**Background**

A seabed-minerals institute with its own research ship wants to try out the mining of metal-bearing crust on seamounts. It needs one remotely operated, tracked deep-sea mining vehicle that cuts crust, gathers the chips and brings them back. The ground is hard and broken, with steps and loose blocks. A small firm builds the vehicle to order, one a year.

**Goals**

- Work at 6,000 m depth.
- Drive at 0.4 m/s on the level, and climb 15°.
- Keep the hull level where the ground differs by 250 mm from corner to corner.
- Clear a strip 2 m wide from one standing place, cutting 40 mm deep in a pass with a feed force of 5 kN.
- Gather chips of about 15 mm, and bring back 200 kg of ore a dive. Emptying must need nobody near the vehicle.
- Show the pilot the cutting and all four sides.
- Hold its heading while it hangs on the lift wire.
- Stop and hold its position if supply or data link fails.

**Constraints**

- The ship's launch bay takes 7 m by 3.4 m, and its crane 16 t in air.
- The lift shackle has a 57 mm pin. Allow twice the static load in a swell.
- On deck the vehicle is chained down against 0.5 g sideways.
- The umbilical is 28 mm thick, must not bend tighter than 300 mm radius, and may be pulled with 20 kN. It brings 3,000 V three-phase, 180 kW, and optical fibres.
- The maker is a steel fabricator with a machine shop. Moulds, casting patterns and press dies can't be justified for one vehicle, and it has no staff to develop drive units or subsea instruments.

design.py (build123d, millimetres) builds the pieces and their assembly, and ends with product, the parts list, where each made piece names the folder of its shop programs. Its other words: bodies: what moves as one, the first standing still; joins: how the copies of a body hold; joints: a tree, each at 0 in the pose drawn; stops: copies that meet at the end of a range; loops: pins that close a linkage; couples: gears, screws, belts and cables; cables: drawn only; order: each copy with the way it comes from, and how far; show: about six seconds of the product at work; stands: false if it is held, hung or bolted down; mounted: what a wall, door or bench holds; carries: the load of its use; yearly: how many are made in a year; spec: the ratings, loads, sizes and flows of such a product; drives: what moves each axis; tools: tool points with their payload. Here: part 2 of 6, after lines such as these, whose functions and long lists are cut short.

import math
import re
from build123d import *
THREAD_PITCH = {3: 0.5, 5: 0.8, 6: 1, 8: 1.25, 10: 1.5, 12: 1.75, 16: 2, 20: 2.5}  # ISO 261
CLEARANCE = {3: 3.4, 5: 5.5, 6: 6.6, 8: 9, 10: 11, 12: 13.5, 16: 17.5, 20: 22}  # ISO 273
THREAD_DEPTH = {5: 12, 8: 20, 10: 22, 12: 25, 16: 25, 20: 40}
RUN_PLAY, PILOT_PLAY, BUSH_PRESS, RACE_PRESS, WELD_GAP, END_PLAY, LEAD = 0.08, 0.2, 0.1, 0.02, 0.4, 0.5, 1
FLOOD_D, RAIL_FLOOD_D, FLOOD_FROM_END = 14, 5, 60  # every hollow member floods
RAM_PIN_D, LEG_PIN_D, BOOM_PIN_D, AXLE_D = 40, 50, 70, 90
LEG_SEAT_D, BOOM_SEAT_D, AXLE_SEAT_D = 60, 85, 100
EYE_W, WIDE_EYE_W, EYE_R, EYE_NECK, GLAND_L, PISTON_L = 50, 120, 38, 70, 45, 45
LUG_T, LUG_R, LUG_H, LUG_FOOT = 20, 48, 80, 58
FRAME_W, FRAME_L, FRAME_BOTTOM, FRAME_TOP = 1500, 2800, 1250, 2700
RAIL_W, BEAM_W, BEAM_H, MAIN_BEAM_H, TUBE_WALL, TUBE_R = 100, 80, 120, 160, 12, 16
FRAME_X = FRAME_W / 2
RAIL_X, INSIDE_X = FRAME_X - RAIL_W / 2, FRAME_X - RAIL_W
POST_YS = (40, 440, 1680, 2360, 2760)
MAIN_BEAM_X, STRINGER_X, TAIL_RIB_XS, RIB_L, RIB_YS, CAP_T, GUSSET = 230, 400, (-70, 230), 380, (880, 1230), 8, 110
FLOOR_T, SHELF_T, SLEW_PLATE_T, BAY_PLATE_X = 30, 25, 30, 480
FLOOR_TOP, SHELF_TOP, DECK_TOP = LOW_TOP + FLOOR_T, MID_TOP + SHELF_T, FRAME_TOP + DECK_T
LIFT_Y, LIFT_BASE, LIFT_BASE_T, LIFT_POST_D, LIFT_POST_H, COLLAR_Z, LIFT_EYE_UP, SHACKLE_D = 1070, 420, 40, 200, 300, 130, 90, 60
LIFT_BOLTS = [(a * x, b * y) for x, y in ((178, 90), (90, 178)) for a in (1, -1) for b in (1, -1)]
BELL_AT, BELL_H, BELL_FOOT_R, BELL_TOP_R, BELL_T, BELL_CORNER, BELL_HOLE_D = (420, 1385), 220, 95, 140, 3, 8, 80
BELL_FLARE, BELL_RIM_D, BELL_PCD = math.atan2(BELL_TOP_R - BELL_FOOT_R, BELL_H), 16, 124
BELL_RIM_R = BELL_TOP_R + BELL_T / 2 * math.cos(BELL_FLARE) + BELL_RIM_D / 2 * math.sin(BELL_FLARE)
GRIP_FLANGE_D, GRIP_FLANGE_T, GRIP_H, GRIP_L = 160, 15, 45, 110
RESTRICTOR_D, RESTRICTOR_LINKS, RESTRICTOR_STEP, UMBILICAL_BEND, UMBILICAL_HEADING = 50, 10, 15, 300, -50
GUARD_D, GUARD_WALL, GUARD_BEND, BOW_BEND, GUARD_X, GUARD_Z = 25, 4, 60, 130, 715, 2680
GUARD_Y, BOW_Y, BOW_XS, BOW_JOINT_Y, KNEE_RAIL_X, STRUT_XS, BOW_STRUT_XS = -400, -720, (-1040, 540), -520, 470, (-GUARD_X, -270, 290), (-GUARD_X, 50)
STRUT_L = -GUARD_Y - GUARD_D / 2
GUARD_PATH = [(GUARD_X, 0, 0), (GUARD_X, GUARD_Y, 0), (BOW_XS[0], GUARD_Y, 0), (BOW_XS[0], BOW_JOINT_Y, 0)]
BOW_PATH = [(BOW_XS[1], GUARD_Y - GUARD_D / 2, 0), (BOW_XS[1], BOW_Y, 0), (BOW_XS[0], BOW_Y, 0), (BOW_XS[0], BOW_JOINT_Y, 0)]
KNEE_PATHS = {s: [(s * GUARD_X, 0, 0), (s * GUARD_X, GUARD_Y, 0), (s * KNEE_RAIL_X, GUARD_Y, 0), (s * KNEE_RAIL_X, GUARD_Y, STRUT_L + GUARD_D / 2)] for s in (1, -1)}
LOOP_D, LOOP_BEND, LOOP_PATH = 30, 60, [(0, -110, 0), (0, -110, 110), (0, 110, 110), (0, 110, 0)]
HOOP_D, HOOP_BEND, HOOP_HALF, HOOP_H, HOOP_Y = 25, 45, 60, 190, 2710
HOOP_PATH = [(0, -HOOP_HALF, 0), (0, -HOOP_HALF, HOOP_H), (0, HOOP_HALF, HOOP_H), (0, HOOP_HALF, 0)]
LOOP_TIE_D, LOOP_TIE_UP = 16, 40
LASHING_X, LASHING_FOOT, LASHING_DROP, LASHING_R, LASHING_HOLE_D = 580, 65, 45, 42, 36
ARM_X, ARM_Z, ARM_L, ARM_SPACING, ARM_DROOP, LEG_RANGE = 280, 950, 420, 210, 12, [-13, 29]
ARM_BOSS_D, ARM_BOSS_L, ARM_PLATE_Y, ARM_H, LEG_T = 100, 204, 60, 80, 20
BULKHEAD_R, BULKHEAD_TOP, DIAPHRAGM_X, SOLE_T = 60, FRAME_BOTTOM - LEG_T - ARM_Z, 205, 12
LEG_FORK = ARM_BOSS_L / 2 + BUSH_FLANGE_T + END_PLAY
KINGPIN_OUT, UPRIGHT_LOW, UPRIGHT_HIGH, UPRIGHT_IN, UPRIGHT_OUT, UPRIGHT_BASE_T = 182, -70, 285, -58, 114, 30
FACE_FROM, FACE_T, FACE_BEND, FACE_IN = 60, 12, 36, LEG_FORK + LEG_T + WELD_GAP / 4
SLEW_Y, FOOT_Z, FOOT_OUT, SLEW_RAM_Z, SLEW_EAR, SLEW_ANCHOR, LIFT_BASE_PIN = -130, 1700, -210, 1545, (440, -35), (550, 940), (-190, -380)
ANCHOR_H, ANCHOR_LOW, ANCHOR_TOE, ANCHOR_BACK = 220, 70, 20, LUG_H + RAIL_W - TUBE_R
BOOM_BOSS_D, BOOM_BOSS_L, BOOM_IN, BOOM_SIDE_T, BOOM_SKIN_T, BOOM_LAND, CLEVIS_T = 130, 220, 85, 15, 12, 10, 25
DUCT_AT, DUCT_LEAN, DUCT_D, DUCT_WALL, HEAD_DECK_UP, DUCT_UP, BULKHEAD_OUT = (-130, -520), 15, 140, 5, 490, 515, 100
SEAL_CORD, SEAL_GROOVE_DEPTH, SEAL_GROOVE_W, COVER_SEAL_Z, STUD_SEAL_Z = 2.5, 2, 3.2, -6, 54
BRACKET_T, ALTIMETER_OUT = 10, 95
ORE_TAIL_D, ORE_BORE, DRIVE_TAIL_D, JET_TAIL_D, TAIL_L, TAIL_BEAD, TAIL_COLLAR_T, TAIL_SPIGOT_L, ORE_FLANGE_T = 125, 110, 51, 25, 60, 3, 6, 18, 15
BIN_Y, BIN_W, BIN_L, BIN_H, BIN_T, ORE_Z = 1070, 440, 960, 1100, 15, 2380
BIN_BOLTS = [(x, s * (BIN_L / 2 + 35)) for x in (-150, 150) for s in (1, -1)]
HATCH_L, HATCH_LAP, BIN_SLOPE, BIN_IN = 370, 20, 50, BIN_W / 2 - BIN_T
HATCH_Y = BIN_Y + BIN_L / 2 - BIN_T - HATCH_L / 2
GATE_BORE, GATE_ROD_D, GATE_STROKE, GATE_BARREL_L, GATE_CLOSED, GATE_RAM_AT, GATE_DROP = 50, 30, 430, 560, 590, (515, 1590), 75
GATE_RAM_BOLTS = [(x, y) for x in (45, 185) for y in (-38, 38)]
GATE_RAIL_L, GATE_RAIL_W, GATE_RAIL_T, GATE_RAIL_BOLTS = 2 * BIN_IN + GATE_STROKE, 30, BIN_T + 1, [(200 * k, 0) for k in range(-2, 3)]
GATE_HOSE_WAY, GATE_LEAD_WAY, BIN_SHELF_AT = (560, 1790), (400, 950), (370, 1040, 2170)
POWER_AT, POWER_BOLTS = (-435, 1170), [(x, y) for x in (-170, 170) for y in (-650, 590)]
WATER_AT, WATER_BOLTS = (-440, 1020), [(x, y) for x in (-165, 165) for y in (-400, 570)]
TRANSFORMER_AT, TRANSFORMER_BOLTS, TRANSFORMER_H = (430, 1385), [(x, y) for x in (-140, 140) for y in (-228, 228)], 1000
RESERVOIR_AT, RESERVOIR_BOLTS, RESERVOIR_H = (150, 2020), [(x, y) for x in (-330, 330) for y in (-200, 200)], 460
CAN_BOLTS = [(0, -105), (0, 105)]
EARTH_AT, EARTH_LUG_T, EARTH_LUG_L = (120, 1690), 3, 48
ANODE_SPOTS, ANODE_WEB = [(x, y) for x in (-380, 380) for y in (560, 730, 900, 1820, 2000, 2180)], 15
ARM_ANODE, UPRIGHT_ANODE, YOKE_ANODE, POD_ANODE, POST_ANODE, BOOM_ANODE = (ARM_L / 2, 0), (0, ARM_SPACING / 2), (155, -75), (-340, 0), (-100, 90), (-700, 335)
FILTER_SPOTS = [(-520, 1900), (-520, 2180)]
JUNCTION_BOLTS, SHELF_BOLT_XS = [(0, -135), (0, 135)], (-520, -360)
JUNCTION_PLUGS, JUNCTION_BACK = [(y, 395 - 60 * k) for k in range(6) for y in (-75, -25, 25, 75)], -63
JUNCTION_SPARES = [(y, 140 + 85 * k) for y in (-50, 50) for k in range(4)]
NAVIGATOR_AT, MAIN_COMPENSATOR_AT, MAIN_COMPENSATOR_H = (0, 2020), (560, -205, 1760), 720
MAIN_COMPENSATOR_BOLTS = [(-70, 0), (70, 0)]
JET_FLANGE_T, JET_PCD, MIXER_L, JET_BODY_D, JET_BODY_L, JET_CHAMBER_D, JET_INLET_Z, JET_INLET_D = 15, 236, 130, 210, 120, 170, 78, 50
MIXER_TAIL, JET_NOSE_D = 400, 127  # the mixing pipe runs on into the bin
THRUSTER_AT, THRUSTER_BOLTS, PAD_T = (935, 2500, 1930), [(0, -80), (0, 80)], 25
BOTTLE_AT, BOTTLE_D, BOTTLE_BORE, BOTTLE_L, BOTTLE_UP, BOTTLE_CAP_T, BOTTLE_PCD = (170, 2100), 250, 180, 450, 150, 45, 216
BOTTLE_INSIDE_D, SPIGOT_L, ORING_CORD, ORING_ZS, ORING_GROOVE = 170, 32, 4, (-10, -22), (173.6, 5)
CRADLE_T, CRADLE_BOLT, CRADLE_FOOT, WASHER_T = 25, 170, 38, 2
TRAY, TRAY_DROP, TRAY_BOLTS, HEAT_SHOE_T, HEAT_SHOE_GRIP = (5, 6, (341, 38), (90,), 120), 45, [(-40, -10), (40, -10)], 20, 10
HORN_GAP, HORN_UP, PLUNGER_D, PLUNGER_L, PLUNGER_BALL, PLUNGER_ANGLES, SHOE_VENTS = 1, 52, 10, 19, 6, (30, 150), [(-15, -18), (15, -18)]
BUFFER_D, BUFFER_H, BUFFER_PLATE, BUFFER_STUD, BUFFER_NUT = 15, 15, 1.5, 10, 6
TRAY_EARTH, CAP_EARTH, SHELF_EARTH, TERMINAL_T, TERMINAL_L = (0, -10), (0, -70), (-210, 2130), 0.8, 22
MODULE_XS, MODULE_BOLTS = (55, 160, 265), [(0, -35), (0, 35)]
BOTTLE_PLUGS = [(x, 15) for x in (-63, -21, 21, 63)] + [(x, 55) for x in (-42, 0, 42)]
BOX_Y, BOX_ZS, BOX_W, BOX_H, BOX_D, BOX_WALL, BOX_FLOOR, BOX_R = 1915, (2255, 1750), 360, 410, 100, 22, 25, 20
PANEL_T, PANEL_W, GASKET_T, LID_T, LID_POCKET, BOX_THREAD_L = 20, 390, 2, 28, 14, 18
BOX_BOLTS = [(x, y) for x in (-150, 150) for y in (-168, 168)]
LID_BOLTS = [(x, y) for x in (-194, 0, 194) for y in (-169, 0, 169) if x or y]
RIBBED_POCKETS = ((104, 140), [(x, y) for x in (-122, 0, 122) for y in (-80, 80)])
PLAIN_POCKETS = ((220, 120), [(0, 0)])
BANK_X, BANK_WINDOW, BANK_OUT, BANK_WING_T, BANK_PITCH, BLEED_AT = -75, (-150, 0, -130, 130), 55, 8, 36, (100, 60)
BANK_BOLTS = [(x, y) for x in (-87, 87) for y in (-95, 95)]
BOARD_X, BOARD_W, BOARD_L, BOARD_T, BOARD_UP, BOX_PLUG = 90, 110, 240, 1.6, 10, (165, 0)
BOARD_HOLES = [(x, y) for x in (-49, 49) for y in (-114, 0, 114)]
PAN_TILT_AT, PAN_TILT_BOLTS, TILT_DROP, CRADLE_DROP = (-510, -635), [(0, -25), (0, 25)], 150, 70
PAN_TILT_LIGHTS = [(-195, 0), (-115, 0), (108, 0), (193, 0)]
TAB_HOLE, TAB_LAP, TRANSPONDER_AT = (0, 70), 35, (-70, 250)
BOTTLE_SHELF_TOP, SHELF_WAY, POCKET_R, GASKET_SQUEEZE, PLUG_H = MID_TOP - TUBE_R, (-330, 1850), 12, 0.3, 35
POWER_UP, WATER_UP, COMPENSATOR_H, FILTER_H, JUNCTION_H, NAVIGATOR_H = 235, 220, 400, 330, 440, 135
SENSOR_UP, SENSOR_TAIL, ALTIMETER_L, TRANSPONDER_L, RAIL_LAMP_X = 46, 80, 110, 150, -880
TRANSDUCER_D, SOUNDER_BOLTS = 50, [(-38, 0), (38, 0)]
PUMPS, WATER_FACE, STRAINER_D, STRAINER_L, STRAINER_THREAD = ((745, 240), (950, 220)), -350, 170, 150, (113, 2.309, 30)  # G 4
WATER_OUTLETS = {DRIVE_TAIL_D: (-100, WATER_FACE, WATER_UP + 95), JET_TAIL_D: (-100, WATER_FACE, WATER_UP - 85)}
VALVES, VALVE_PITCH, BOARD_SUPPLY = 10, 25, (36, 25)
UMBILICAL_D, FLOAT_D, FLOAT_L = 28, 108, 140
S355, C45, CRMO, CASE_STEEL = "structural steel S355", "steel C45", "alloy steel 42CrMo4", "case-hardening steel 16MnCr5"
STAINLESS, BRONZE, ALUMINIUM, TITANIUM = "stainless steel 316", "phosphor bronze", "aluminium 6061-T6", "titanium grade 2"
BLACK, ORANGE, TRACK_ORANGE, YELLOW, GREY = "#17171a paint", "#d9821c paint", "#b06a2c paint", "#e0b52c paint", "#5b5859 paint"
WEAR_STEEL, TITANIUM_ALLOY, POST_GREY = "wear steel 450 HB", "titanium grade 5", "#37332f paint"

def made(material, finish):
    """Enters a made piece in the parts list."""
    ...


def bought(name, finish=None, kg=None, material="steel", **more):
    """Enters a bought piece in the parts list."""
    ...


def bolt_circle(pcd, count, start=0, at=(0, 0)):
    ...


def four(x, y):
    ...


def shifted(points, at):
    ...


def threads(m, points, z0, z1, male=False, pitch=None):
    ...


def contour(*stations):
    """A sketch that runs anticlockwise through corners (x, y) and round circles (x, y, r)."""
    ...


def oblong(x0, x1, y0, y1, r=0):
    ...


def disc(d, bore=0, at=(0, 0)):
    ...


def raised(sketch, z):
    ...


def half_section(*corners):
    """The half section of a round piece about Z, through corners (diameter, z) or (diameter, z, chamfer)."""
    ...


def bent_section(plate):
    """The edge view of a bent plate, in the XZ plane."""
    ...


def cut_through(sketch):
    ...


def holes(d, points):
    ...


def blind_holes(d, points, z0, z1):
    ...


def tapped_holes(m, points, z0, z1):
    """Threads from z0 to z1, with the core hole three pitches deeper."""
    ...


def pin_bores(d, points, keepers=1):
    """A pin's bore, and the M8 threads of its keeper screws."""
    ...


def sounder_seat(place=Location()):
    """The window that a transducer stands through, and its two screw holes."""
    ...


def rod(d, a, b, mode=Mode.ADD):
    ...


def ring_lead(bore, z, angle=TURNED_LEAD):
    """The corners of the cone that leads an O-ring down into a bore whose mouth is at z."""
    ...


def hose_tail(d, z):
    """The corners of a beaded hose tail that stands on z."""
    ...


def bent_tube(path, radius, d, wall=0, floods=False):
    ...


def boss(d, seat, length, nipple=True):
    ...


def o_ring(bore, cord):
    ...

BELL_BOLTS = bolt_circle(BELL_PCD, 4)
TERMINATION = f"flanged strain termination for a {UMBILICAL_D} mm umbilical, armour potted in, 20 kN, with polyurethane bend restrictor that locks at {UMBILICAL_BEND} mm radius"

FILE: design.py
@made(S355, BLACK)
def make_slew_cheek():
    """Forks round the slew post and holds the inner end of a slew pin, which is so in double shear"""
    front, half = -SLEW_Y, BEAM_H / 2 + WELD_GAP / 2
    with BuildPart() as p:
        extrude(contour((0, 0, BOOM_BOSS_D / 2 - 3), (90, front), (90, front + 60), (-90, front + 60), (-90, front)), SLEW_PLATE_T)
        cut_through(oblong(-half, half, front, front + BEAM_W))
        holes(BOOM_PIN_D, [(0, 0)])
        holes(CLEARANCE[8], shifted(four(45, 25), (0, 80)))  # drains
    return p.part


def anchor_gusset(*back):
    """Runs from the side of the slew cylinder's anchor to the next cross beam, and so takes its moment off its foot."""
    toe = POST_YS[1] - SLEW_ANCHOR[1] + LUG_T / 2
    with BuildPart() as p:
        extrude(contour((toe, 0), (ANCHOR_BACK, 0), (ANCHOR_BACK, ANCHOR_H), *back, (toe, ANCHOR_TOE)), LUG_T)
    return p.part


@made(S355, BLACK)
def make_outer_anchor_gusset():
    return anchor_gusset((20, ANCHOR_H))


@made(S355, BLACK)
def make_inner_anchor_gusset():
    """Is low where the cylinder swings over it."""
    return anchor_gusset((LUG_H, ANCHOR_H), (-70, ANCHOR_LOW + 100, -100), (-370, ANCHOR_LOW))


SHELF_BOLTS = [(x - WATER_AT[0], y - WATER_AT[1]) for x in SHELF_BOLT_XS for y in POST_YS[1:3]]
CRADLE_XS = [s * (BOTTLE_L / 2 - CRADLE_T / 2) for s in (1, -1)]
CRADLE_BOLTS = four(CRADLE_XS[0], CRADLE_BOLT)


@made(S355, BLACK)
def make_pump_shelf():
    with BuildPart() as p:
        extrude(oblong(-200, 200, POST_YS[1] - 20 - WATER_AT[1], POST_YS[2] + 25 - WATER_AT[1], 20), SHELF_T)
        holes(CLEARANCE[12], SHELF_BOLTS)
        holes(16, WATER_BOLTS)
    return p.part


@made(S355, BLACK)
def make_bottle_shelf():
    with BuildPart() as p:
        extrude(oblong(-INSIDE_X + 20, 500, POST_YS[2] + BEAM_W / 2, POST_YS[3] - BEAM_W / 2), SHELF_T)
        holes(10, shifted(CRADLE_BOLTS, BOTTLE_AT) + [bolt for spot in FILTER_SPOTS for bolt in shifted(CAN_BOLTS, spot)])
        holes(10, [SHELF_EARTH])  # its seat is left bare of paint
        holes(110, [SHELF_WAY])
    return p.part


@made(S355, BLACK)
def make_box_panel():
    with BuildPart() as p:
        extrude(oblong(-PANEL_W / 2, PANEL_W / 2, FRAME_BOTTOM + BEAM_W, FRAME_TOP - BEAM_H), PANEL_T)
        for z in BOX_ZS:
            cut_through(oblong(BANK_WINDOW[2] - 5, BANK_WINDOW[3] + 5, z + BANK_WINDOW[0] - 30, z + BANK_WINDOW[1] + 30, 15))
            holes(50, [(BOX_PLUG[1], z + BOX_PLUG[0])])
            holes(CLEARANCE[10], [(y, z + x) for x, y in BOX_BOLTS])
    return p.part


@made(S355, BLACK)
def make_keel_strip():
    with BuildPart() as p:
        extrude(oblong(-ARM_X - 70, ARM_X + 70, 0, 130), LEG_T)
    return p.part


@made(S355, BLACK)
def make_leg_bulkhead():
    with BuildPart() as p:
        extrude(contour((-ARM_X, 0, BULKHEAD_R), (ARM_X, 0, BULKHEAD_R), (ARM_X + BULKHEAD_R, BULKHEAD_TOP), (-ARM_X - BULKHEAD_R, BULKHEAD_TOP)), LEG_T)
        cut_through(oblong(-200, 200, 50, 215, 30))
        pin_bores(LEG_PIN_D, [(x, z) for x in (-ARM_X, ARM_X) for z in (0, ARM_SPACING)])
    return p.part


@made(S355, BLACK)
def make_leg_diaphragm():
    """With the sole it boxes two bulkheads against the tracks' pull"""
    with BuildPart() as p:
        extrude(oblong(-LEG_FORK, LEG_FORK, -BULKHEAD_R, BULKHEAD_TOP), LEG_T)
    return p.part


@made(S355, BLACK)
def make_leg_sole():
    with BuildPart() as p:
        extrude(oblong(-ARM_X, ARM_X, -LEG_FORK - LEG_T / 2, LEG_FORK + LEG_T / 2), SOLE_T)
        holes(110, [(-100, 0), (100, 0)])  # mud falls out
    return p.part


@made(S355, BLACK)
def make_thruster_pad():
    with BuildPart() as p:
        extrude(oblong(-24, 24, -105, 105), PAD_T)
        holes(12, THRUSTER_BOLTS)
    return p.part


@made(S355, BLACK)
def make_lamp_tab():
    with BuildPart() as p:
        extrude(contour((-35, 0), (35, 0), (*TAB_HOLE, 25)), BRACKET_T)
        holes(CLEARANCE[8], [TAB_HOLE])
    return p.part


@made(S355, BLACK)
def make_transponder_frame():
    with BuildPart() as p:
        extrude(oblong(-70, 70, -200, 200, 12), BRACKET_T)
        for s in (1, -1):
            cut_through(oblong(-45, 45, s * 45, s * 170, 10))
        sounder_seat()
    return p.part


@made(S355, BLACK)
def make_lashing_loop():
    return bent_tube(LOOP_PATH, LOOP_BEND, LOOP_D)


@made(S355, BLACK)
def make_lashing_eye():
    """The ship's deck chains are shackled to these four, 60 kN each; a roll of 0.5 g asks 50 of a chain at 45 degrees"""
    with BuildPart() as p:
        extrude(contour((LASHING_FOOT, 0), (-LASHING_FOOT, 0), (0, -LASHING_DROP, LASHING_R)), CLEVIS_T)
        holes(LASHING_HOLE_D, [(0, -LASHING_DROP)])
    return p.part


@made(S355, BLACK)
def make_hand_hoop():
    return bent_tube(HOOP_PATH, HOOP_BEND, HOOP_D)


@made(S355, BLACK)
def make_hoop_rung():
    with BuildPart() as p:
        extrude(disc(LOOP_TIE_D), 2 * HOOP_HALF - HOOP_D)
    return p.part


@made(S355, BLACK)
def make_loop_tie():
    with BuildPart() as p:
        extrude(disc(LOOP_TIE_D), RAIL_X - STRINGER_X - HOOP_D)
    return p.part


@made(STAINLESS, "stainless steel")
def make_guard_rail():
    return bent_tube(GUARD_PATH, GUARD_BEND, GUARD_D, GUARD_WALL, floods=True)


@made(STAINLESS, "stainless steel")
def make_bow_rail():
    return bent_tube(BOW_PATH, BOW_BEND, GUARD_D, GUARD_WALL, floods=True)


@made(STAINLESS, "stainless steel")
def make_left_knee_rail():
    return bent_tube(KNEE_PATHS[1], GUARD_BEND, GUARD_D, GUARD_WALL, floods=True)


@made(STAINLESS, "stainless steel")
def make_right_knee_rail():
    return bent_tube(KNEE_PATHS[-1], GUARD_BEND, GUARD_D, GUARD_WALL, floods=True)


def rail_strut(length):
    with BuildPart() as p:
        extrude(disc(GUARD_D, GUARD_D - 2 * GUARD_WALL), length)
        rod(RAIL_FLOOD_D, (0, 0, FLOOD_FROM_END), (0, -GUARD_D, FLOOD_FROM_END), Mode.SUBTRACT)
    return p.part


@made(STAINLESS, "stainless steel")
def make_guard_strut():
    return rail_strut(STRUT_L)


@made(STAINLESS, "stainless steel")
def make_bow_strut():
    return rail_strut(GUARD_Y - BOW_Y - GUARD_D)


@made(STAINLESS, "stainless steel")
def make_guard_back_bar():
    with BuildPart() as p:
        extrude(disc(GUARD_D), 2 * GUARD_X + GUARD_D)
    return p.part


@made(S355, POST_GREY)
def make_lift_base():
    with BuildPart() as p:
        extrude(oblong(-LIFT_BASE / 2, LIFT_BASE / 2, -LIFT_BASE / 2, LIFT_BASE / 2, 20), LIFT_BASE_T)
        holes(CLEARANCE[20], LIFT_BOLTS)
    return p.part


@made(S355, POST_GREY)
def make_lift_post():
    with BuildPart() as p:
        revolve(half_section((0, 0), (LIFT_POST_D, 0, 10), (LIFT_POST_D, COLLAR_Z + 70), (140, LIFT_POST_H), (0, LIFT_POST_H)))
    return p.part


@made(S355, POST_GREY)
def make_lift_rib():
    with BuildPart() as p:
        extrude(contour((15, 0), (28, 0), (28, 80), (55, COLLAR_Z), (0, COLLAR_Z), (0, 15)), LUG_T)
    return p.part


@made(S355, POST_GREY)
def make_lift_collar():
    with BuildPart() as p:
        extrude(disc(330, LIFT_POST_D + WELD_GAP), 50)
    return p.part


@made(S355, POST_GREY)
def make_lift_eye():
    with BuildPart() as p:
        extrude(contour((-58, 0), (58, 0), (0, LIFT_EYE_UP, 72)), 50)
        holes(SHACKLE_D, [(0, LIFT_EYE_UP)])
    return p.part


@made("steel DC01", BLACK)
def make_bell_mouth():
    lip = (2 * (BELL_TOP_R + BELL_T * math.cos(BELL_FLARE)), BELL_H - BELL_T * math.sin(BELL_FLARE))
    with BuildPart() as p:
        revolve(half_section((BELL_HOLE_D, -BELL_T), (2 * (BELL_FOOT_R + BELL_T * math.tan(math.pi / 4 - BELL_FLARE / 2)), -BELL_T), lip, (2 * BELL_TOP_R, BELL_H), (2 * BELL_FOOT_R, 0), (BELL_HOLE_D, 0)))
        for z, r in ((0, BELL_CORNER), (-BELL_T, BELL_CORNER + BELL_T)):
            fillet(p.edges().filter_by(GeomType.CIRCLE).filter_by_position(Axis.Z, z - 0.1, z + 0.1).sort_by(SortBy.RADIUS)[-1], r)
        holes(CLEARANCE[12], BELL_BOLTS)
    return p.part


@made(S355, BLACK)
def make_bell_rim():
    with BuildPart() as p:
        Torus(BELL_RIM_R, BELL_RIM_D / 2)
    return p.part


@bought(TERMINATION, "stainless steel", 5, STAINLESS)
def make_umbilical_anchor():
    """Gives the umbilical's pull to the deck; only its unloaded cores go on to the transformer"""
    pilot, neck = BELL_HOLE_D - 1, RESTRICTOR_D + 14
    with BuildPart() as p:
        revolve(half_section((UMBILICAL_D, -GRIP_L), (pilot, -GRIP_L, 4), (pilot, 0), (GRIP_FLANGE_D, 0), (GRIP_FLANGE_D, GRIP_FLANGE_T, LEAD), (neck, GRIP_FLANGE_T), (neck, GRIP_H, 3), (UMBILICAL_D, GRIP_H)))
        holes(CLEARANCE[12], BELL_BOLTS)
    return p.part


@bought(TERMINATION, "#cfcdc4 plastic", 1.2, "TPU")
def make_bend_restrictor():
    """Its links are one piece, locked on their radius"""
    centre = Axis((UMBILICAL_BEND, 0, 0), (0, 1, 0))
    with BuildPart() as p:
        revolve(disc(RESTRICTOR_D - 8, UMBILICAL_D + 2), centre, RESTRICTOR_LINKS * RESTRICTOR_STEP)
        for k in range(RESTRICTOR_LINKS):
            revolve(disc(RESTRICTOR_D, RESTRICTOR_D - 12).rotate(centre, k * RESTRICTOR_STEP + 1), centre, RESTRICTOR_STEP - 2)
    return p.part


# ---------------------------------------------------------------- ore bin and jet pump

JET_BOLTS, NOZZLE_BOLTS = bolt_circle(JET_PCD, 4, 45), bolt_circle((JET_BODY_D + JET_CHAMBER_D) / 2, 6, 30)
ORE_UP = ORE_Z - FLOOR_TOP
SLOPE_RUN = BIN_L - 2 * BIN_T - HATCH_L - CAP_T * math.sin(math.radians(BIN_SLOPE))
GATE_RAM = f"foot-mounted subsea hydraulic cylinder {GATE_BORE}/{GATE_ROD_D} x {GATE_STROKE}, tapped rod end, with load-holding valves relieved at 60 bar and in-rod transducer"


@made(S355, BLACK)
def make_bin_side():
    with BuildPart() as p:
        extrude(oblong(-BIN_L / 2, BIN_L / 2, 0, BIN_H), BIN_T)
        holes(2 * FLOOD_D, [(FLOOD_FROM_END - BIN_L / 2, 2 * BIN_T)])  # the room under the slope floods
    return p.part


@made(S355, BLACK)
def make_bin_rear():
    with BuildPart() as p:
        extrude(oblong(-BIN_IN, BIN_IN, 0, BIN_H), BIN_T)
    return p.part


@made(S355, BLACK)
def make_bin_front():
    blank = make_bin_rear()
    with BuildPart() as p:
        add(blank)
        holes(DUCT_D + 4, [(0, ORE_UP)])
        holes(10, shifted(JET_BOLTS, (0, ORE_UP)))
    return p.part


@made(S355, BLACK)
def make_bin_foot():
    with BuildPart() as p:
        extrude(oblong(-190, 190, 0, 65), LUG_T)
        holes(CLEARANCE[16], [(x, y - BIN_L / 2) for x, y in BIN_BOLTS if y > 0])
    return p.part


@made(S355, BLACK)
def make_bin_screen():
    """Water and fines leave by slots narrower than the 15 mm chips."""
    with BuildPart() as p:
        with BuildSketch():
            Rectangle(BIN_W - BIN_T, BIN_L - BIN_T)
            with GridLocations(40, 420, 9, 2):
                SlotOverall(380, 12, rotation=90, mode=Mode.SUBTRACT)
        extrude(amount=CAP_T)
    return p.part


@made(S355, BLACK)
def make_bin_slope():
    """Leads all of the ore down to the hatch."""
    with BuildPart() as p:
        extrude(oblong(-BIN_IN, BIN_IN, 0, SLOPE_RUN / math.cos(math.radians(BIN_SLOPE))), CAP_T)
    return p.part


@made(S355, BLACK)
def make_bin_shelf():
    with BuildPart() as p:
        extrude(oblong(BIN_W / 2 - BIN_SHELF_AT[0], 90, -130, 130), LUG_T)
        holes(10, CAN_BOLTS)
    return p.part


@made(S355, BLACK)
def make_bin_hatch():
    """A slide gate under the floor. Its cylinder empties the bin, on deck or into a skip on the seabed, with nobody near."""
    x, y = BIN_IN + HATCH_LAP, HATCH_L / 2 + HATCH_LAP
    with BuildPart() as p:
        extrude(oblong(-x, x, -y, y, 10), BIN_T)
    return p.part

@made(S355, BLACK)
def make_gate_arm():
    top, root = GATE_DROP - GATE_RAIL_T, HATCH_Y + HATCH_L / 2 - GATE_RAM_AT[1] - 10
    with BuildPart() as p:
        extrude(contour((0, 0, 28), (root, 28), (root, top), (root - 160, top)), CLEVIS_T)
        holes(CLEARANCE[12], [(0, 0)])
    return p.part


@made(S355, BLACK)
def make_gate_rail():
    with BuildPart() as p:
        extrude(oblong(-GATE_RAIL_L / 2, GATE_RAIL_L / 2, -GATE_RAIL_W / 2, GATE_RAIL_W / 2), GATE_RAIL_T)
        holes(10, GATE_RAIL_BOLTS)
    return p.part


@made(STAINLESS, "stainless steel")
def make_gate_keeper():
    with BuildPart() as p:
        extrude(oblong(-GATE_RAIL_L / 2, GATE_RAIL_L / 2, -GATE_RAIL_W / 2, GATE_RAIL_W / 2 + HATCH_LAP), BIN_T)
        holes(CLEARANCE[10], GATE_RAIL_BOLTS)
    return p.part


@bought(GATE_RAM, BLACK, 8)
def make_gate_cylinder_barrel():
    along, gland = lambda x: (x, 0, GATE_DROP), GATE_BARREL_L - GLAND_L
    with BuildPart() as p:
        rod(GATE_BORE + 10, along(0), along(GATE_BARREL_L))
        for x, y in GATE_RAM_BOLTS[1::2]:
            extrude(oblong(x - 25, x + 25, -y - 11, y + 11, 6), BIN_T)
            extrude(oblong(x - 25, x + 25, -15, 15), GATE_DROP)
        rod(GATE_BORE, along(gland - GATE_STROKE - PISTON_L), along(gland), Mode.SUBTRACT)
        rod(GATE_ROD_D + 0.1, along(gland), along(GATE_BARREL_L), Mode.SUBTRACT)
        holes(CLEARANCE[10], GATE_RAM_BOLTS)
    return p.part


@bought(GATE_RAM, "chrome", 4, threads=threads(12, [(0, 0)], 0, THREAD_DEPTH[12]))
def make_gate_cylinder_rod():
    piston = GATE_CLOSED - GATE_BARREL_L + GLAND_L + GATE_STROKE
    with BuildPart() as p:
        revolve(half_section((0, 0), (GATE_ROD_D, 0, LEAD), (GATE_ROD_D, piston), (GATE_BORE - 0.1, piston), (GATE_BORE - 0.1, piston + PISTON_L), (0, piston + PISTON_L)))
        blind_holes(12, [(0, 0)], 0, THREAD_DEPTH[12])
    return p.part


@made(STAINLESS, "stainless steel")
def make_jet_flange():
    with BuildPart() as p:
        extrude(disc(JET_PCD + 36, DUCT_D + WELD_GAP), JET_FLANGE_T)
        holes(CLEARANCE[10], JET_BOLTS)
    return p.part


@made(STAINLESS, "stainless steel")
def make_jet_mixing_pipe():
    with BuildPart() as p:
        extrude(raised(disc(DUCT_D, DUCT_D - 2 * DUCT_WALL), -MIXER_TAIL), MIXER_TAIL + MIXER_L)
    return p.part


@made(STAINLESS, "stainless steel")
def make_jet_body():
    throat = DUCT_D - 2 * DUCT_WALL
    with BuildPart() as p:
        revolve(half_section((throat, 0), (JET_BODY_D, 0, 20), (JET_BODY_D, JET_BODY_L), *ring_lead(JET_CHAMBER_D, JET_BODY_L), (JET_CHAMBER_D, 50), (throat, 15)))
        rod(JET_INLET_D, (0, 0, JET_INLET_Z), (JET_BODY_D / 2, 0, JET_INLET_Z), Mode.SUBTRACT)
        tapped_holes(8, NOZZLE_BOLTS, JET_BODY_L, JET_BODY_L - THREAD_DEPTH[8])
    return p.part


@made(STAINLESS, "stainless steel")
def make_jet_nozzle():
    """The drive water leaves by the 1.5 mm ring gap round its nose; it unscrews for cleaning and for renewal."""
    spigot = JET_CHAMBER_D - 0.1
    with BuildPart() as p:
        revolve(half_section((ORE_BORE, 8 - JET_BODY_L), (JET_NOSE_D, 8 - JET_BODY_L), (JET_NOSE_D, 2 * COVER_SEAL_Z), (spigot, 2 * COVER_SEAL_Z, LEAD), *seal_groove(JET_CHAMBER_D, spigot, COVER_SEAL_Z),
                             (spigot, 0), (JET_BODY_D, 0), (JET_BODY_D, ORE_FLANGE_T), *hose_tail(ORE_TAIL_D, ORE_FLANGE_T), (ORE_BORE, ORE_FLANGE_T + TAIL_L, 4)))
        holes(CLEARANCE[8], NOZZLE_BOLTS)
    return p.part


@bought("ORING 165x2.5", "black rubber")
def make_nozzle_o_ring():
    return o_ring(165, SEAL_CORD)


# ---------------------------------------------------------------- power, oil and water: bought units, mostly

def skid(bolts, t, m):
    xs, ys = zip(*bolts)
    extrude(oblong(min(xs) - 22, max(xs) + 22, min(ys) - 22, max(ys) + 22, 10), t)
    holes(CLEARANCE[m], bolts)


def can(d, height):
    """An upright vessel on a two-bolt foot."""
    with BuildPart() as p:
        extrude(contour((*CAN_BOLTS[0], 18), (d / 3, 0), (*CAN_BOLTS[1], 18), (-d / 3, 0)), 15)
        holes(CLEARANCE[10], CAN_BOLTS)
        revolve(half_section((0, 0), (d, 0), (d, 60), (d - 14, 60), (d - 14, height - 70), (d, height - 70), (d, height - 25, 8), (40, height - 25), (40, height), (0, height)))
    return p.part


@bought("subsea hydraulic power unit: oil-filled motor 3000 V 132 kW on rubber mounts, two power-limited axial piston pumps 100 cm3, 350 bar", "#2b2c30 paint", 1150)
def make_power_unit():
    with BuildPart() as p:
        skid(POWER_BOLTS, 20, 16)
        for y in (-450, 400):
            extrude(oblong(-140, 140, y - 50, y + 50), 120)
        for d, y0, y1 in ((400, -590, 530), (420, -600, -550), (420, 490, 540), (280, 540, 640), *[(d, y - 105, y + 100) for y, d in PUMPS]):
            rod(d, (0, y0, POWER_UP), (0, y1, POWER_UP))
        extrude(raised(oblong(-60, 60, 300, 440, 10), 400), 70)
    return p.part


@bought("subsea water pump 100 m3/h at 80 m with oil-filled motor 3000 V 45 kW, inlet G 4, beaded hose tails 51 and 25", "#2b2c30 paint", 560,
        threads=[{"male": True, "d": STRAINER_THREAD[0], "pitch": STRAINER_THREAD[1], "from": [0, WATER_FACE, WATER_UP], "to": [0, WATER_FACE - STRAINER_THREAD[2], WATER_UP]}])
def make_water_pump():
    with BuildPart() as p:
        skid(WATER_BOLTS, 20, 16)
        for y in (-100, 420):
            extrude(oblong(-120, 120, y - 40, y + 40), 130)
        for d, y0, y1 in ((340, -170, 520), (200, -230, -170), (380, WATER_FACE, -230), (STRAINER_THREAD[0], WATER_FACE - STRAINER_THREAD[2], WATER_FACE)):
            rod(d, (0, y0, WATER_UP), (0, y1, WATER_UP))
        for d, (x, y, z) in WATER_OUTLETS.items():
            rod(d, (x, y, z), (x, y - TAIL_L, z))
            rod(d + TAIL_BEAD, (x, y - TAIL_L + 4, z), (x, y - TAIL_L + 12, z))
            rod(d - 8, (x, y, z), (x, y - TAIL_L, z), Mode.SUBTRACT)
    return p.part


@bought("wedge-wire suction strainer G 4, 170 x 150, slots 0.75 mm, stainless", "stainless steel", 3, STAINLESS,
        threads=threads(STRAINER_THREAD[0], [(0, 0)], 0, STRAINER_THREAD[2], pitch=STRAINER_THREAD[1]))
def make_water_strainer():
    """Its slots are half as wide as the jet pump's ring gap; they are not drawn"""
    d, _, length = STRAINER_THREAD
    with BuildPart() as p:
        revolve(half_section((d, 0), (d + 20, 0), (d + 20, length - 4), (STRAINER_D, length - 4), (STRAINER_D, STRAINER_L, 2), (0, STRAINER_L),
                             (0, STRAINER_L - 4), (STRAINER_D - 8, STRAINER_L - 4), (STRAINER_D - 8, length), (d, length)))
    return p.part


@bought("oil-filled subsea transformer 3000 V to 230 V, 20 kVA, with umbilical termination chamber, fuses, earth fault monitor and two pressure-proof motor contactors with overload relays and 24 V coils", "#40202a paint", 480)
def make_transformer():
    with BuildPart() as p:
        skid(TRANSFORMER_BOLTS, 20, 16)
        extrude(oblong(-180, 180, -200, 200, 15), TRANSFORMER_H)
        with BuildSketch(Plane.YZ.offset(180)):
            with Locations((0, TRANSFORMER_H / 2 + 20)):
                with GridLocations(185, 310, 2, 3):
                    Rectangle(165, 285)
        extrude(amount=-15, mode=Mode.SUBTRACT)
    return p.part


@bought("tinned copper earth lug 35 mm2, M10", "copper", 0.025, "copper")
def make_earth_lug():
    with BuildPart() as p:
        extrude(contour((0, 0, 11), (26, -5), (26, 5)), EARTH_LUG_T)
        rod(12, (20, 0, 7), (EARTH_LUG_L, 0, 7))
        holes(10.5, [(0, 0)])
    return p.part


def disc_anode(d, height):
    with BuildPart() as p:
        revolve(half_section((CLEARANCE[10], 0), (d, 0), (d, height, 8), (30, height), (30, ANODE_WEB), (CLEARANCE[10], ANODE_WEB)))
    return p.part


@bought("bolt-on disc anode 100 x 30, aluminium-zinc-indium", "aluminium", 0.6, ALUMINIUM)
def make_anode():
    return disc_anode(100, 30)


@bought("bolt-on disc anode 70 x 25, aluminium-zinc-indium", "aluminium", 0.22, ALUMINIUM)
def make_link_anode():
    return disc_anode(70, 25)


@bought("pressure-compensated hydraulic reservoir 140 l, filled, with return filter and level transducer", "#2b2c30 paint", 290)
def make_reservoir():
    with BuildPart() as p:
        skid(RESERVOIR_BOLTS, 20, 16)
        extrude(oblong(-300, 300, -270, 270, 40), RESERVOIR_H)
        extrude(disc(220), RESERVOIR_H + 20)
    return p.part


@bought("spring-loaded bladder compensator 5 l, 0.35 to 0.7 bar, filled", "#2b2c30 plastic", 16, "acetal (POM)")
def make_compensator():
    return can(170, COMPENSATOR_H)


@bought("hydraulic pressure filter 350 bar, 10 micron, 200 l/min", "stainless steel", 24, STAINLESS)
def make_pressure_filter():
    return can(130, FILTER_H)


@bought("main bellows compensator 35 l, 0.35 to 0.7 bar, filled", "#8a4e28 paint", 78,
        threads=threads(12, MAIN_COMPENSATOR_BOLTS, 0, 25) + threads(12, [(0, 0)], MAIN_COMPENSATOR_H, MAIN_COMPENSATOR_H - 25))
def make_main_compensator():
    with BuildPart() as p:
        revolve(half_section((0, 0), (280, 0, 10), (280, 530, 30), (150, 530), (150, MAIN_COMPENSATOR_H), (0, MAIN_COMPENSATOR_H)))
        with BuildSketch(Plane.XY.offset(70)):
            with PolarLocations(140, 6, 15):
                Rectangle(30, 26)
        extrude(amount=380, mode=Mode.SUBTRACT)
        blind_holes(12, MAIN_COMPENSATOR_BOLTS, 0, 25)
        blind_holes(12, [(0, 0)], MAIN_COMPENSATOR_H, MAIN_COMPENSATOR_H - 25)
    return p.part


@bought("fender cap for a 35 l bellows compensator", "#d6a92e plastic", 7, "HDPE")
def make_main_compensator_cap():
    with BuildPart() as p:
        extrude(disc(360), 105)
        fillet(p.edges().filter_by(GeomType.CIRCLE), 45)
        revolve(half_section((0, 105), (80, 105), (80, 135), (115, 135), (115, 150), (0, 150)))
        with Locations((0, 0, 150)):
            CounterBoreHole(CLEARANCE[12] / 2, 14, 60)
    return p.part


@made(S355, BLACK)
def make_compensator_bracket():
    x, y = RAIL_X - MAIN_COMPENSATOR_AT[0], -MAIN_COMPENSATOR_AT[1]
    with BuildPart() as p:
        extrude(contour((0, 0, 125), (x + 34, y), (x - 60, y)), LUG_T)
        holes(CLEARANCE[12], MAIN_COMPENSATOR_BOLTS)
    return p.part


THRUSTER = "hydraulic thruster with 300 mm ducted propeller, 289 kgf at 250 bar"
THRUSTER_FOOT = Plane((FRAME_X + PAD_T - THRUSTER_AT[0], 0, POST_YS[4] - THRUSTER_AT[1]), (0, 0, 1), (1, 0, 0))


@bought(THRUSTER, "#3a3a3e paint", 29, ALUMINIUM)
def make_thruster_case():
    with BuildPart() as p:
        revolve(half_section((335, -80), (350, -70), (326, 80), (312, 80), (306, 0), (310, -50)))
        revolve(half_section((30, 35), (90, 35), (115, 110), (115, 310, 10), (0, 310), (0, 120), (30, 120)))
        with BuildSketch(Plane.XY.offset(45)):
            with PolarLocations(100, 3, 180):
                Rectangle(120, 12)
        extrude(amount=32)
        with BuildSketch(THRUSTER_FOOT):
            Rectangle(60, 200)
            with Locations(*THRUSTER_BOLTS):
                Circle(CLEARANCE[12] / 2, mode=Mode.SUBTRACT)
        extrude(amount=15)
        extrude(THRUSTER_FOOT * oblong(-30, 30, -25, 25, 10), 115)
    return p.part


@bought(THRUSTER, "#3a3a3e paint", 3, ALUMINIUM)
def make_thruster_propeller():
    with BuildPart() as p:
        revolve(half_section((0, -70), (45, -60), (85, -25), (85, 34), (29.9, 34), (29.9, 119.5), (0, 119.5)))
        for k in range(4):
            extrude(Rot(0, 0, 90 * k) * Rot(28, 0, 0) * contour((25, -20), (98, 0, 50), (25, 20)), 3, both=True)
    return p.part


# ---------------------------------------------------------------- valve boxes, filled with oil through their port blocks and bled at the top, inside

def box_outline():
    return oblong(-BOX_H / 2, BOX_H / 2, -BOX_W / 2, BOX_W / 2)


def box_room():
    return oblong(BOX_WALL - BOX_H / 2, BOX_H / 2 - BOX_WALL, BOX_WALL - BOX_W / 2, BOX_W / 2 - BOX_WALL, BOX_R)


def lid_pocket(size):
    return oblong(-size[0] / 2, size[0] / 2, -size[1] / 2, size[1] / 2, POCKET_R)


def box_lid(size, spots):
    with BuildPart() as p:
        extrude(box_outline(), LID_T)
        for x, y in spots:
            extrude(lid_pocket(size).moved(Pos(x, y, LID_T)), -LID_POCKET, mode=Mode.SUBTRACT)
        holes(CLEARANCE[8], LID_BOLTS)
    return p.part


@made(ALUMINIUM, "#574c4d paint")
def make_valve_box():
    with BuildPart() as p:
        extrude(box_outline(), BOX_D)
        extrude(raised(box_room(), BOX_FLOOR), BOX_D, mode=Mode.SUBTRACT)
        cut_through(oblong(*BANK_WINDOW, POCKET_R))
        holes(16, [BOX_PLUG])
        tapped_holes(8, LID_BOLTS, BOX_D, BOX_D - THREAD_DEPTH[8])
        tapped_holes(10, BOX_BOLTS, 0, BOX_THREAD_L)
        holes(CLEARANCE[8], shifted(BANK_BOLTS, (BANK_X, 0)))
        rod(8, (BOX_H / 2 - BOX_WALL, *BLEED_AT), (BOX_H / 2, *BLEED_AT), Mode.SUBTRACT)
    return p.part


@made(ALUMINIUM, "#6d5152 paint")
def make_ribbed_lid():
    return box_lid(*RIBBED_POCKETS)


@made(ALUMINIUM, "#5e5757 paint")
def make_plain_lid():
    return box_lid(*PLAIN_POCKETS)


@made("rubber NBR", "black rubber")
def make_lid_gasket():
    with BuildPart() as p:
        extrude(box_outline(), GASKET_T)
        cut_through(box_room())
        holes(CLEARANCE[8], LID_BOLTS)
    return p.part


@bought("bank of 10 proportional hydraulic valves, 350 bar, pilot coils 24 V 0.35 A, with port reliefs and O-ring sealed stainless port block, ports 36 mm apart", "stainless steel", 30, STAINLESS,
        threads=threads(8, BANK_BOLTS, 0, 24) + threads(3, shifted(BOARD_HOLES, (BOARD_X - BANK_X, 0)), BANK_WING_T, 0))
def make_valve_bank():
    x0, x1, y0, y1 = BANK_WINDOW
    with BuildPart() as p:
        extrude(oblong(-80, BOARD_X - BANK_X + BOARD_W / 2, -130, 130), BANK_WING_T)
        extrude(oblong(x0 - BANK_X - 22, x1 - BANK_X + 22, y0 - 15, y1 + 15, POCKET_R), 35)
        extrude(oblong(x0 - BANK_X + 0.5, x1 - BANK_X - 0.5, y0 + 0.5, y1 - 0.5, POCKET_R), -BANK_OUT)
        with BuildSketch(Plane.XY.offset(35)):
            with GridLocations(100, VALVE_PITCH, 2, VALVES):
                Circle(11)
        extrude(amount=32)
        blind_holes(8, BANK_BOLTS, 0, 24)
        holes(3, shifted(BOARD_HOLES, (BOARD_X - BANK_X, 0)))
    return p.part


@made("FR4", "green plastic")
def make_valve_driver_board():
    with BuildPart() as p:
        extrude(oblong(-BOARD_W / 2, BOARD_W / 2, -BOARD_L / 2, BOARD_L / 2), BOARD_T)
        holes(3.2, BOARD_HOLES)
    return p.part


@bought("male-female hexagon standoff M3 x 10 + 6, 5.5 across flats, brass", "brass", 0.002, "brass", threads=threads(3, [(0, 0)], BOARD_UP, 4) + threads(3, [(0, 0)], -0.75, -6, True))
def make_standoff():
    with BuildPart() as p:
        revolve(half_section((0, -6), (3, -6, 0.3), (3, -0.75), (2.35, -0.75), (2.35, 0), (6.49, 0, 0.44), (6.49, BOARD_UP, 0.44), (3, BOARD_UP), (3, 4), (0, 4)))
        with BuildSketch():
            RegularPolygon(2.75, 6, major_radius=False, rotation=30)
        extrude(amount=BOARD_UP, both=True, mode=Mode.INTERSECT)
    return p.part


@bought("keyed subsea bulkhead connector M16, titanium, 700 bar, electrical or optical insert, with face O-ring", "stainless steel", 0.08, TITANIUM, threads=threads(16, [(0, 0)], 0, -20, True))
def make_bulkhead_connector():
    with BuildPart() as p:
        with BuildSketch():
            RegularPolygon(12, 6, major_radius=False)
        extrude(amount=10)
        revolve(half_section((0, -20), (16, -20), (16, 0), (22, 0), (22, PLUG_H, 2), (0, PLUG_H)))
    return p.part


@bought("oil-filled subsea junction box, 24 V, with network node, 24 fused and keyed connectors, 8 blanked spares and a compensation port on top", "#8e8c90 paint", 27, STAINLESS)
def make_junction_box():
    with BuildPart() as p:
        skid(JUNCTION_BOLTS, 15, 10)
        extrude(oblong(-45, 30, -105, 105, 10), JUNCTION_H)
        for y, z in JUNCTION_PLUGS:
            rod(28, (JUNCTION_BACK, y, z), (0, y, z))
        for y, z in JUNCTION_SPARES:
            rod(40, (0, y, z), (48, y, z))
    return p.part


# ---------------------------------------------------------------- electronics bottle for 610 bar
# Tube and caps are annealed Ti-6Al-4V; with their titanium connectors, the sea finds no galvanic couple

BOTTLE_BOLTS = bolt_circle(BOTTLE_PCD, 4, 45)


@made(TITANIUM_ALLOY, "stainless steel")
def make_bottle_tube():
    with BuildPart() as p:
        revolve(half_section(*both_ends((BOTTLE_D, BOTTLE_L / 2, LEAD), (BOTTLE_BORE, BOTTLE_L / 2, 2), (BOTTLE_BORE, BOTTLE_L / 2 - SPIGOT_L - 4), (BOTTLE_INSIDE_D, BOTTLE_L / 2 - SPIGOT_L - 9))))
        for s in (1, -1):
            tapped_holes(10, BOTTLE_BOLTS, s * BOTTLE_L / 2, s * (BOTTLE_L / 2 - THREAD_DEPTH[10]))
    return p.part


@made(TITANIUM_ALLOY, "stainless steel")
def make_blind_cap():
    spigot, (root, width) = BOTTLE_BORE - 0.1, ORING_GROOVE
    grooves = [corner for z in sorted(ORING_ZS) for corner in ((spigot, z - width / 2), (root, z - width / 2), (root, z + width / 2), (spigot, z + width / 2))]
    with BuildPart() as p:
        revolve(half_section((0, -SPIGOT_L), (spigot, -SPIGOT_L, 2), *grooves, (spigot, 0), (BOTTLE_D + 16, 0), (BOTTLE_D + 16, BOTTLE_CAP_T, 3), (0, BOTTLE_CAP_T)))
        holes(CLEARANCE[10], BOTTLE_BOLTS)
    return p.part


@made(TITANIUM_ALLOY, "stainless steel")
def make_connector_cap():
    blank = make_blind_cap()
    with BuildPart() as p:
        add(blank)
        holes(16 - THREAD_PITCH[16], BOTTLE_PLUGS)
        blind_holes(16, BOTTLE_PLUGS, BOTTLE_CAP_T, BOTTLE_CAP_T - THREAD_DEPTH[16])
        tapped_holes(5, TRAY_BOLTS, -SPIGOT_L, THREAD_DEPTH[5] - SPIGOT_L)
        tapped_holes(10, [CAP_EARTH], BOTTLE_CAP_T, BOTTLE_CAP_T - THREAD_DEPTH[10])
    return p.part


@bought("ORING 173x4", "black rubber")  # nitrile of 90 Shore
def make_bottle_o_ring():
    return o_ring(173, ORING_CORD)


@made("acetal (POM)", "white plastic")
def make_bottle_cradle():
    toe, ankle = CRADLE_BOLT + 20, BOTTLE_D / 2 + 22
    with BuildPart() as p:
        extrude(contour((-toe, 0), (toe, 0), (toe, CRADLE_FOOT), (ankle, CRADLE_FOOT), (0, BOTTLE_UP, ankle), (-ankle, CRADLE_FOOT), (-toe, CRADLE_FOOT)), CRADLE_T)
        holes(BOTTLE_D + 0.5, [(0, BOTTLE_UP)])
        for x in (-CRADLE_BOLT, CRADLE_BOLT):
            rod(CLEARANCE[10], (x, 0, CRADLE_T / 2), (x, CRADLE_FOOT, CRADLE_T / 2), Mode.SUBTRACT)
    return p.part


@made("copper", "copper")
def make_bottle_tray():
    """Spreads the modules' 100 W over the three heat shoes, and lies on them: it hangs on the cap by rubber, and so finds the bore."""
    with BuildPart() as p:
        extrude(bent_section(TRAY), TRAY[4] / 2, both=True)
        holes(CLEARANCE[5], [bolt for x in MODULE_XS for bolt in shifted(MODULE_BOLTS, (x, 0))])
        for d, (y, z) in [(5, TRAY_EARTH), *[(CLEARANCE[5], bolt) for bolt in TRAY_BOLTS]]:
            rod(d, (TRAY[2][0], y, TRAY_DROP + z), (TRAY[2][0] + 20, y, TRAY_DROP + z), Mode.SUBTRACT)
    return p.part


def plunger_seat(angle):
    """On a heat shoe's horn, with Z toward the tube's wall."""
    return Pos(0, TRAY_DROP, HEAT_SHOE_T / 2) * Rot(0, 0, angle) * Pos(BOTTLE_INSIDE_D / 2 - HORN_GAP, 0) * Rot(0, 90, 0)


def heat_shoe(sole_d):
    half, r = TRAY[4] / 2 + 1, BOTTLE_INSIDE_D / 2
    with BuildPart() as p:
        extrude(disc(sole_d, at=(0, TRAY_DROP)), HEAT_SHOE_T)
        split(bisect_by=Plane.XZ)
        extrude(disc(BOTTLE_INSIDE_D - 2 * HORN_GAP, at=(0, TRAY_DROP)), HEAT_SHOE_T)
        cut_through(oblong(-half, half, 0, BOTTLE_INSIDE_D))
        cut_through(oblong(-r, r, TRAY_DROP + HORN_UP, BOTTLE_INSIDE_D))
        holes(CLEARANCE[6], SHOE_VENTS)
        for _, x in MODULE_BOLTS:
            cut_through(oblong(x - 8, x + 8, -HEAT_SHOE_GRIP, -r, 2))
            rod(CLEARANCE[5], (x, 0, HEAT_SHOE_T / 2), (x, -HEAT_SHOE_GRIP, HEAT_SHOE_T / 2), Mode.SUBTRACT)
        for angle in PLUNGER_ANGLES:
            extrude(plunger_seat(angle) * disc(PLUNGER_D), PLUNGER_L, both=True, mode=Mode.SUBTRACT)
    return p.part


@made(ALUMINIUM, "aluminium")
def make_heat_shoe():
    """Lies under a module and leads its heat into the tube's wall. Its sole has the bore's radius, and a plunger in each horn presses it down on thermal paste."""
    return heat_shoe(BOTTLE_INSIDE_D)


@bought("ball plunger M10 x 19, slot, stainless, 20 to 40 N", "stainless steel", 0.01, STAINLESS, threads=threads(PLUNGER_D, [(0, 0)], -PLUNGER_L, 0, True))
def make_ball_plunger():
    """The wall presses its ball in by half of its 2 mm stroke, 30 N; ball and body are one piece"""
    with BuildPart() as p:
        revolve(half_section((0, -PLUNGER_L), (PLUNGER_D, -PLUNGER_L, 0.8), (PLUNGER_D, 0, 0.8), (0, 0)))
        with Locations((0, 0, HORN_GAP - PLUNGER_BALL / 2)):
            Sphere(PLUNGER_BALL / 2)
        extrude(raised(oblong(-PLUNGER_D, PLUNGER_D, -0.8, 0.8), -PLUNGER_L), 2, mode=Mode.SUBTRACT)
    return p.part


BUFFER = "rubber buffer mount 15 x 15 M5, stud 10 mm and tapped hole"


@bought(BUFFER, "zinc steel", 0.0035, threads=threads(5, [(0, 0)], 0, -BUFFER_STUD, True))
def make_tray_buffer_foot():
    with BuildPart() as p:
        revolve(half_section((0, -BUFFER_STUD), (5, -BUFFER_STUD, 0.5), (5, 0), (BUFFER_D, 0), (BUFFER_D, BUFFER_PLATE), (0, BUFFER_PLATE)))
    return p.part


@bought(BUFFER, "black rubber", 0.002, "rubber NR")
def make_tray_buffer_rubber():
    with BuildPart() as p:
        extrude(raised(disc(BUFFER_D), BUFFER_PLATE), BUFFER_H - 2 * BUFFER_PLATE)
        blind_holes(8, [(0, 0)], BUFFER_H, BUFFER_H - BUFFER_NUT - 1)
    return p.part


@bought(BUFFER, "zinc steel", 0.003, threads=threads(5, [(0, 0)], BUFFER_H, BUFFER_H - BUFFER_NUT))
def make_tray_buffer_head():
    with BuildPart() as p:
        extrude(raised(disc(BUFFER_D), BUFFER_H), -BUFFER_PLATE)
        extrude(raised(disc(8), BUFFER_H), -BUFFER_NUT - 1)
        blind_holes(5, [(0, 0)], BUFFER_H, BUFFER_H - BUFFER_NUT)
    return p.part


@bought("tinned copper earth lug 2.5 mm2, M5", "copper", 0.001, "copper")
def make_earth_terminal():
    with BuildPart() as p:
        extrude(contour((0, 0, 4.75), (12, -2), (12, 2)), TERMINAL_T)
        rod(5, (10, 0, 2.8), (TERMINAL_L, 0, 2.8))
        holes(5.3, [(0, 0)])
    return p.part


def module(height):
    with BuildPart() as p:
        extrude(oblong(-47, 47, -52, 52, 4), height)
        with BuildSketch(Plane.XY.offset(height)):
            with GridLocations(14, 0, 6, 1):
                Rectangle(7, 104)
        extrude(amount=-8, mode=Mode.SUBTRACT)
        blind_holes(5, MODULE_BOLTS, 0, 12)
    return p.part


@bought("fanless vehicle computer 24 V 25 W with RS-485, Ethernet and telemetry watchdog", "aluminium", 0.7, ALUMINIUM, threads=threads(5, MODULE_BOLTS, 0, 12))
def make_computer():
    return module(70)


@bought("fibre multiplexer with network switch 24 V 15 W", "aluminium", 0.5, ALUMINIUM, threads=threads(5, MODULE_BOLTS, 0, 12))
def make_multiplexer():
    return module(55)


@bought("power supply 230 V to 24 V 750 W, conduction cooled, with fused outputs", "aluminium", 1.1, ALUMINIUM, threads=threads(5, MODULE_BOLTS, 0, 12))
def make_converter():
    return module(62)


# ---------------------------------------------------------------- sensors

FOOT_THREAD, SOUNDER_THREADS = threads(8, [(0, 0)], 0, 18), threads(8, SOUNDER_BOLTS, 0, THREAD_DEPTH[8])


def instrument(d, front_d, length):
    """Looks along -Y from a foot with one M8 thread."""
    with BuildPart() as p:
        extrude(oblong(-14, 14, -20, 20, 4), SENSOR_UP)
        rod(d, (0, -length / 2, SENSOR_UP), (0, length / 2, SENSOR_UP))
        rod(front_d, (0, -length / 2, SENSOR_UP), (0, 28 - length / 2, SENSOR_UP))
        rod(20, (0, 0, SENSOR_UP), (0, SENSOR_TAIL, SENSOR_UP))
        rod(front_d - 16, (0, -length / 2, SENSOR_UP), (0, 5 - length / 2, SENSOR_UP), Mode.SUBTRACT)
        blind_holes(8, [(0, 0)], 0, 18)
    return p.part


def sounder(length, nose, rounding):
    """Its transducer stands through the bracket along -Z, in open water."""
    with BuildPart() as p:
        revolve(half_section((0, -nose), (TRANSDUCER_D, -nose), (TRANSDUCER_D, 0), (95, 0, LEAD), (95, length - 25, 10), (22, length - 25), (22, length), (0, length)))
        fillet(p.edges().filter_by(GeomType.CIRCLE).sort_by(Axis.Z)[0], rounding)
        blind_holes(8, SOUNDER_BOLTS, 0, THREAD_DEPTH[8])
    return p.part


@bought("subsea camera 24 V 6 W, 6000 m", "#3b3a3e paint", 1.1, TITANIUM, threads=FOOT_THREAD)
def make_camera():
    return instrument(58, 66, 130)


@bought("subsea LED lamp 24 V 50 W, 6000 m", "stainless steel", 0.8, TITANIUM, threads=FOOT_THREAD)
def make_lamp():
    return instrument(48, 74, 90)


@bought("imaging sonar 24 V 20 W, 6000 m", "black plastic", 2.5, TITANIUM, threads=FOOT_THREAD)
def make_sonar():
    return instrument(80, 88, 130)


@bought("acoustic altimeter 24 V 2 W, 6000 m", "chrome", 2, TITANIUM, threads=SOUNDER_THREADS)
def make_altimeter():
    return sounder(ALTIMETER_L, 20, 2)


@bought("acoustic transponder with depth sensor 24 V 5 W, 6000 m", "#c9c6c8 plastic", 3, TITANIUM, threads=SOUNDER_THREADS)
def make_transponder():
    return sounder(TRANSPONDER_L, 110, 22)


@bought("inertial navigator with Doppler log 24 V 18 W, 6000 m", "black plastic", 9, TITANIUM)
def make_navigator():
    return can(165, NAVIGATOR_H)


@made(STAINLESS, "stainless steel")
def make_instrument_bar():
    with BuildPart() as p:
        extrude(oblong(-20, 20, BOW_Y - PAN_TILT_AT[1] - 12, GUARD_Y - PAN_TILT_AT[1] + 12), BRACKET_T)
        holes(CLEARANCE[8], PAN_TILT_BOLTS)
    return p.part


PAN_TILT = "subsea pan and tilt actuator 24 V 30 W, worm drives, 40 N m"


@bought(PAN_TILT, "stainless steel", 2.5, STAINLESS, threads=threads(8, PAN_TILT_BOLTS, 0, -18))
def make_pan_tilt_base():
    with BuildPart() as p:
        revolve(half_section((0, -110), (29.9, -110), (29.9, -70), (85, -70), (85, 0, 3), (0, 0)))
        blind_holes(8, PAN_TILT_BOLTS, 0, -18)
    return p.part


@bought(PAN_TILT, "stainless steel", 5, STAINLESS)
def make_pan_tilt_body():
    with BuildPart() as p:
        rod(90, (0, 0, 0), (0, 0, TILT_DROP - 70 - END_PLAY))
        rod(100, (-55, 0, 0), (55, 0, 0))
        rod(30, (-55, 0, 0), (55, 0, 0), Mode.SUBTRACT)
        blind_holes(30, [(0, 0)], TILT_DROP - 110 - END_PLAY, TILT_DROP)
    return p.part


@bought(PAN_TILT, "#3b3a3e paint", 1.5, ALUMINIUM)
def make_pan_tilt_cradle():
    with BuildPart() as p:
        extrude(raised(oblong(-220, 220, -25, 25, 8), -CRADLE_DROP - BRACKET_T), BRACKET_T)
        holes(CLEARANCE[8], PAN_TILT_LIGHTS)
        for s in (1, -1):
            extrude(raised(oblong(s * 55.5, s * 66, -25, 25), -CRADLE_DROP), CRADLE_DROP + 25)
        rod(29.9, (-60, 0, 0), (60, 0, 0))
    return p.part


# ---------------------------------------------------------------- legs

@made(S355, BLACK)
def make_arm_boss():
    return boss(ARM_BOSS_D, LEG_SEAT_D, ARM_BOSS_L)


@made(S355, BLACK)
def make_arm_plate():
    with BuildPart() as p:
        extrude(oblong(36, ARM_L - 36, -ARM_H / 2, ARM_H / 2), LEG_T)
        holes(ARM_BOSS_D, [(0, 0), (ARM_L, 0)])
    return p.part

@made(S355, BLACK)
def make_arm_web():
    with BuildPart() as p:
        extrude(oblong(80, ARM_L - 80, -ARM_PLATE_Y, ARM_PLATE_Y), LEG_T)
        holes(66, [(ARM_L / 2 + x, 0) for x in (-60, 60)])
        holes(10, [ARM_ANODE])
    return p.part


@made(S355, BLACK)
def make_upright_side():
    with BuildPart() as p:
        extrude(oblong(UPRIGHT_IN, UPRIGHT_OUT, UPRIGHT_LOW, UPRIGHT_HIGH), LEG_T)
        pin_bores(LEG_PIN_D, [(0, 0), (0, ARM_SPACING)])
        holes(10, [UPRIGHT_ANODE])
    return p.part


def upright_plan():
    half = FACE_IN + FACE_T
    corners = bolt_circle(2 * half / math.cos(math.pi / 8), 8, -67.5, (KINGPIN_OUT, 0))
    return contour((UPRIGHT_IN, -half), *corners[:4], (UPRIGHT_IN, half))
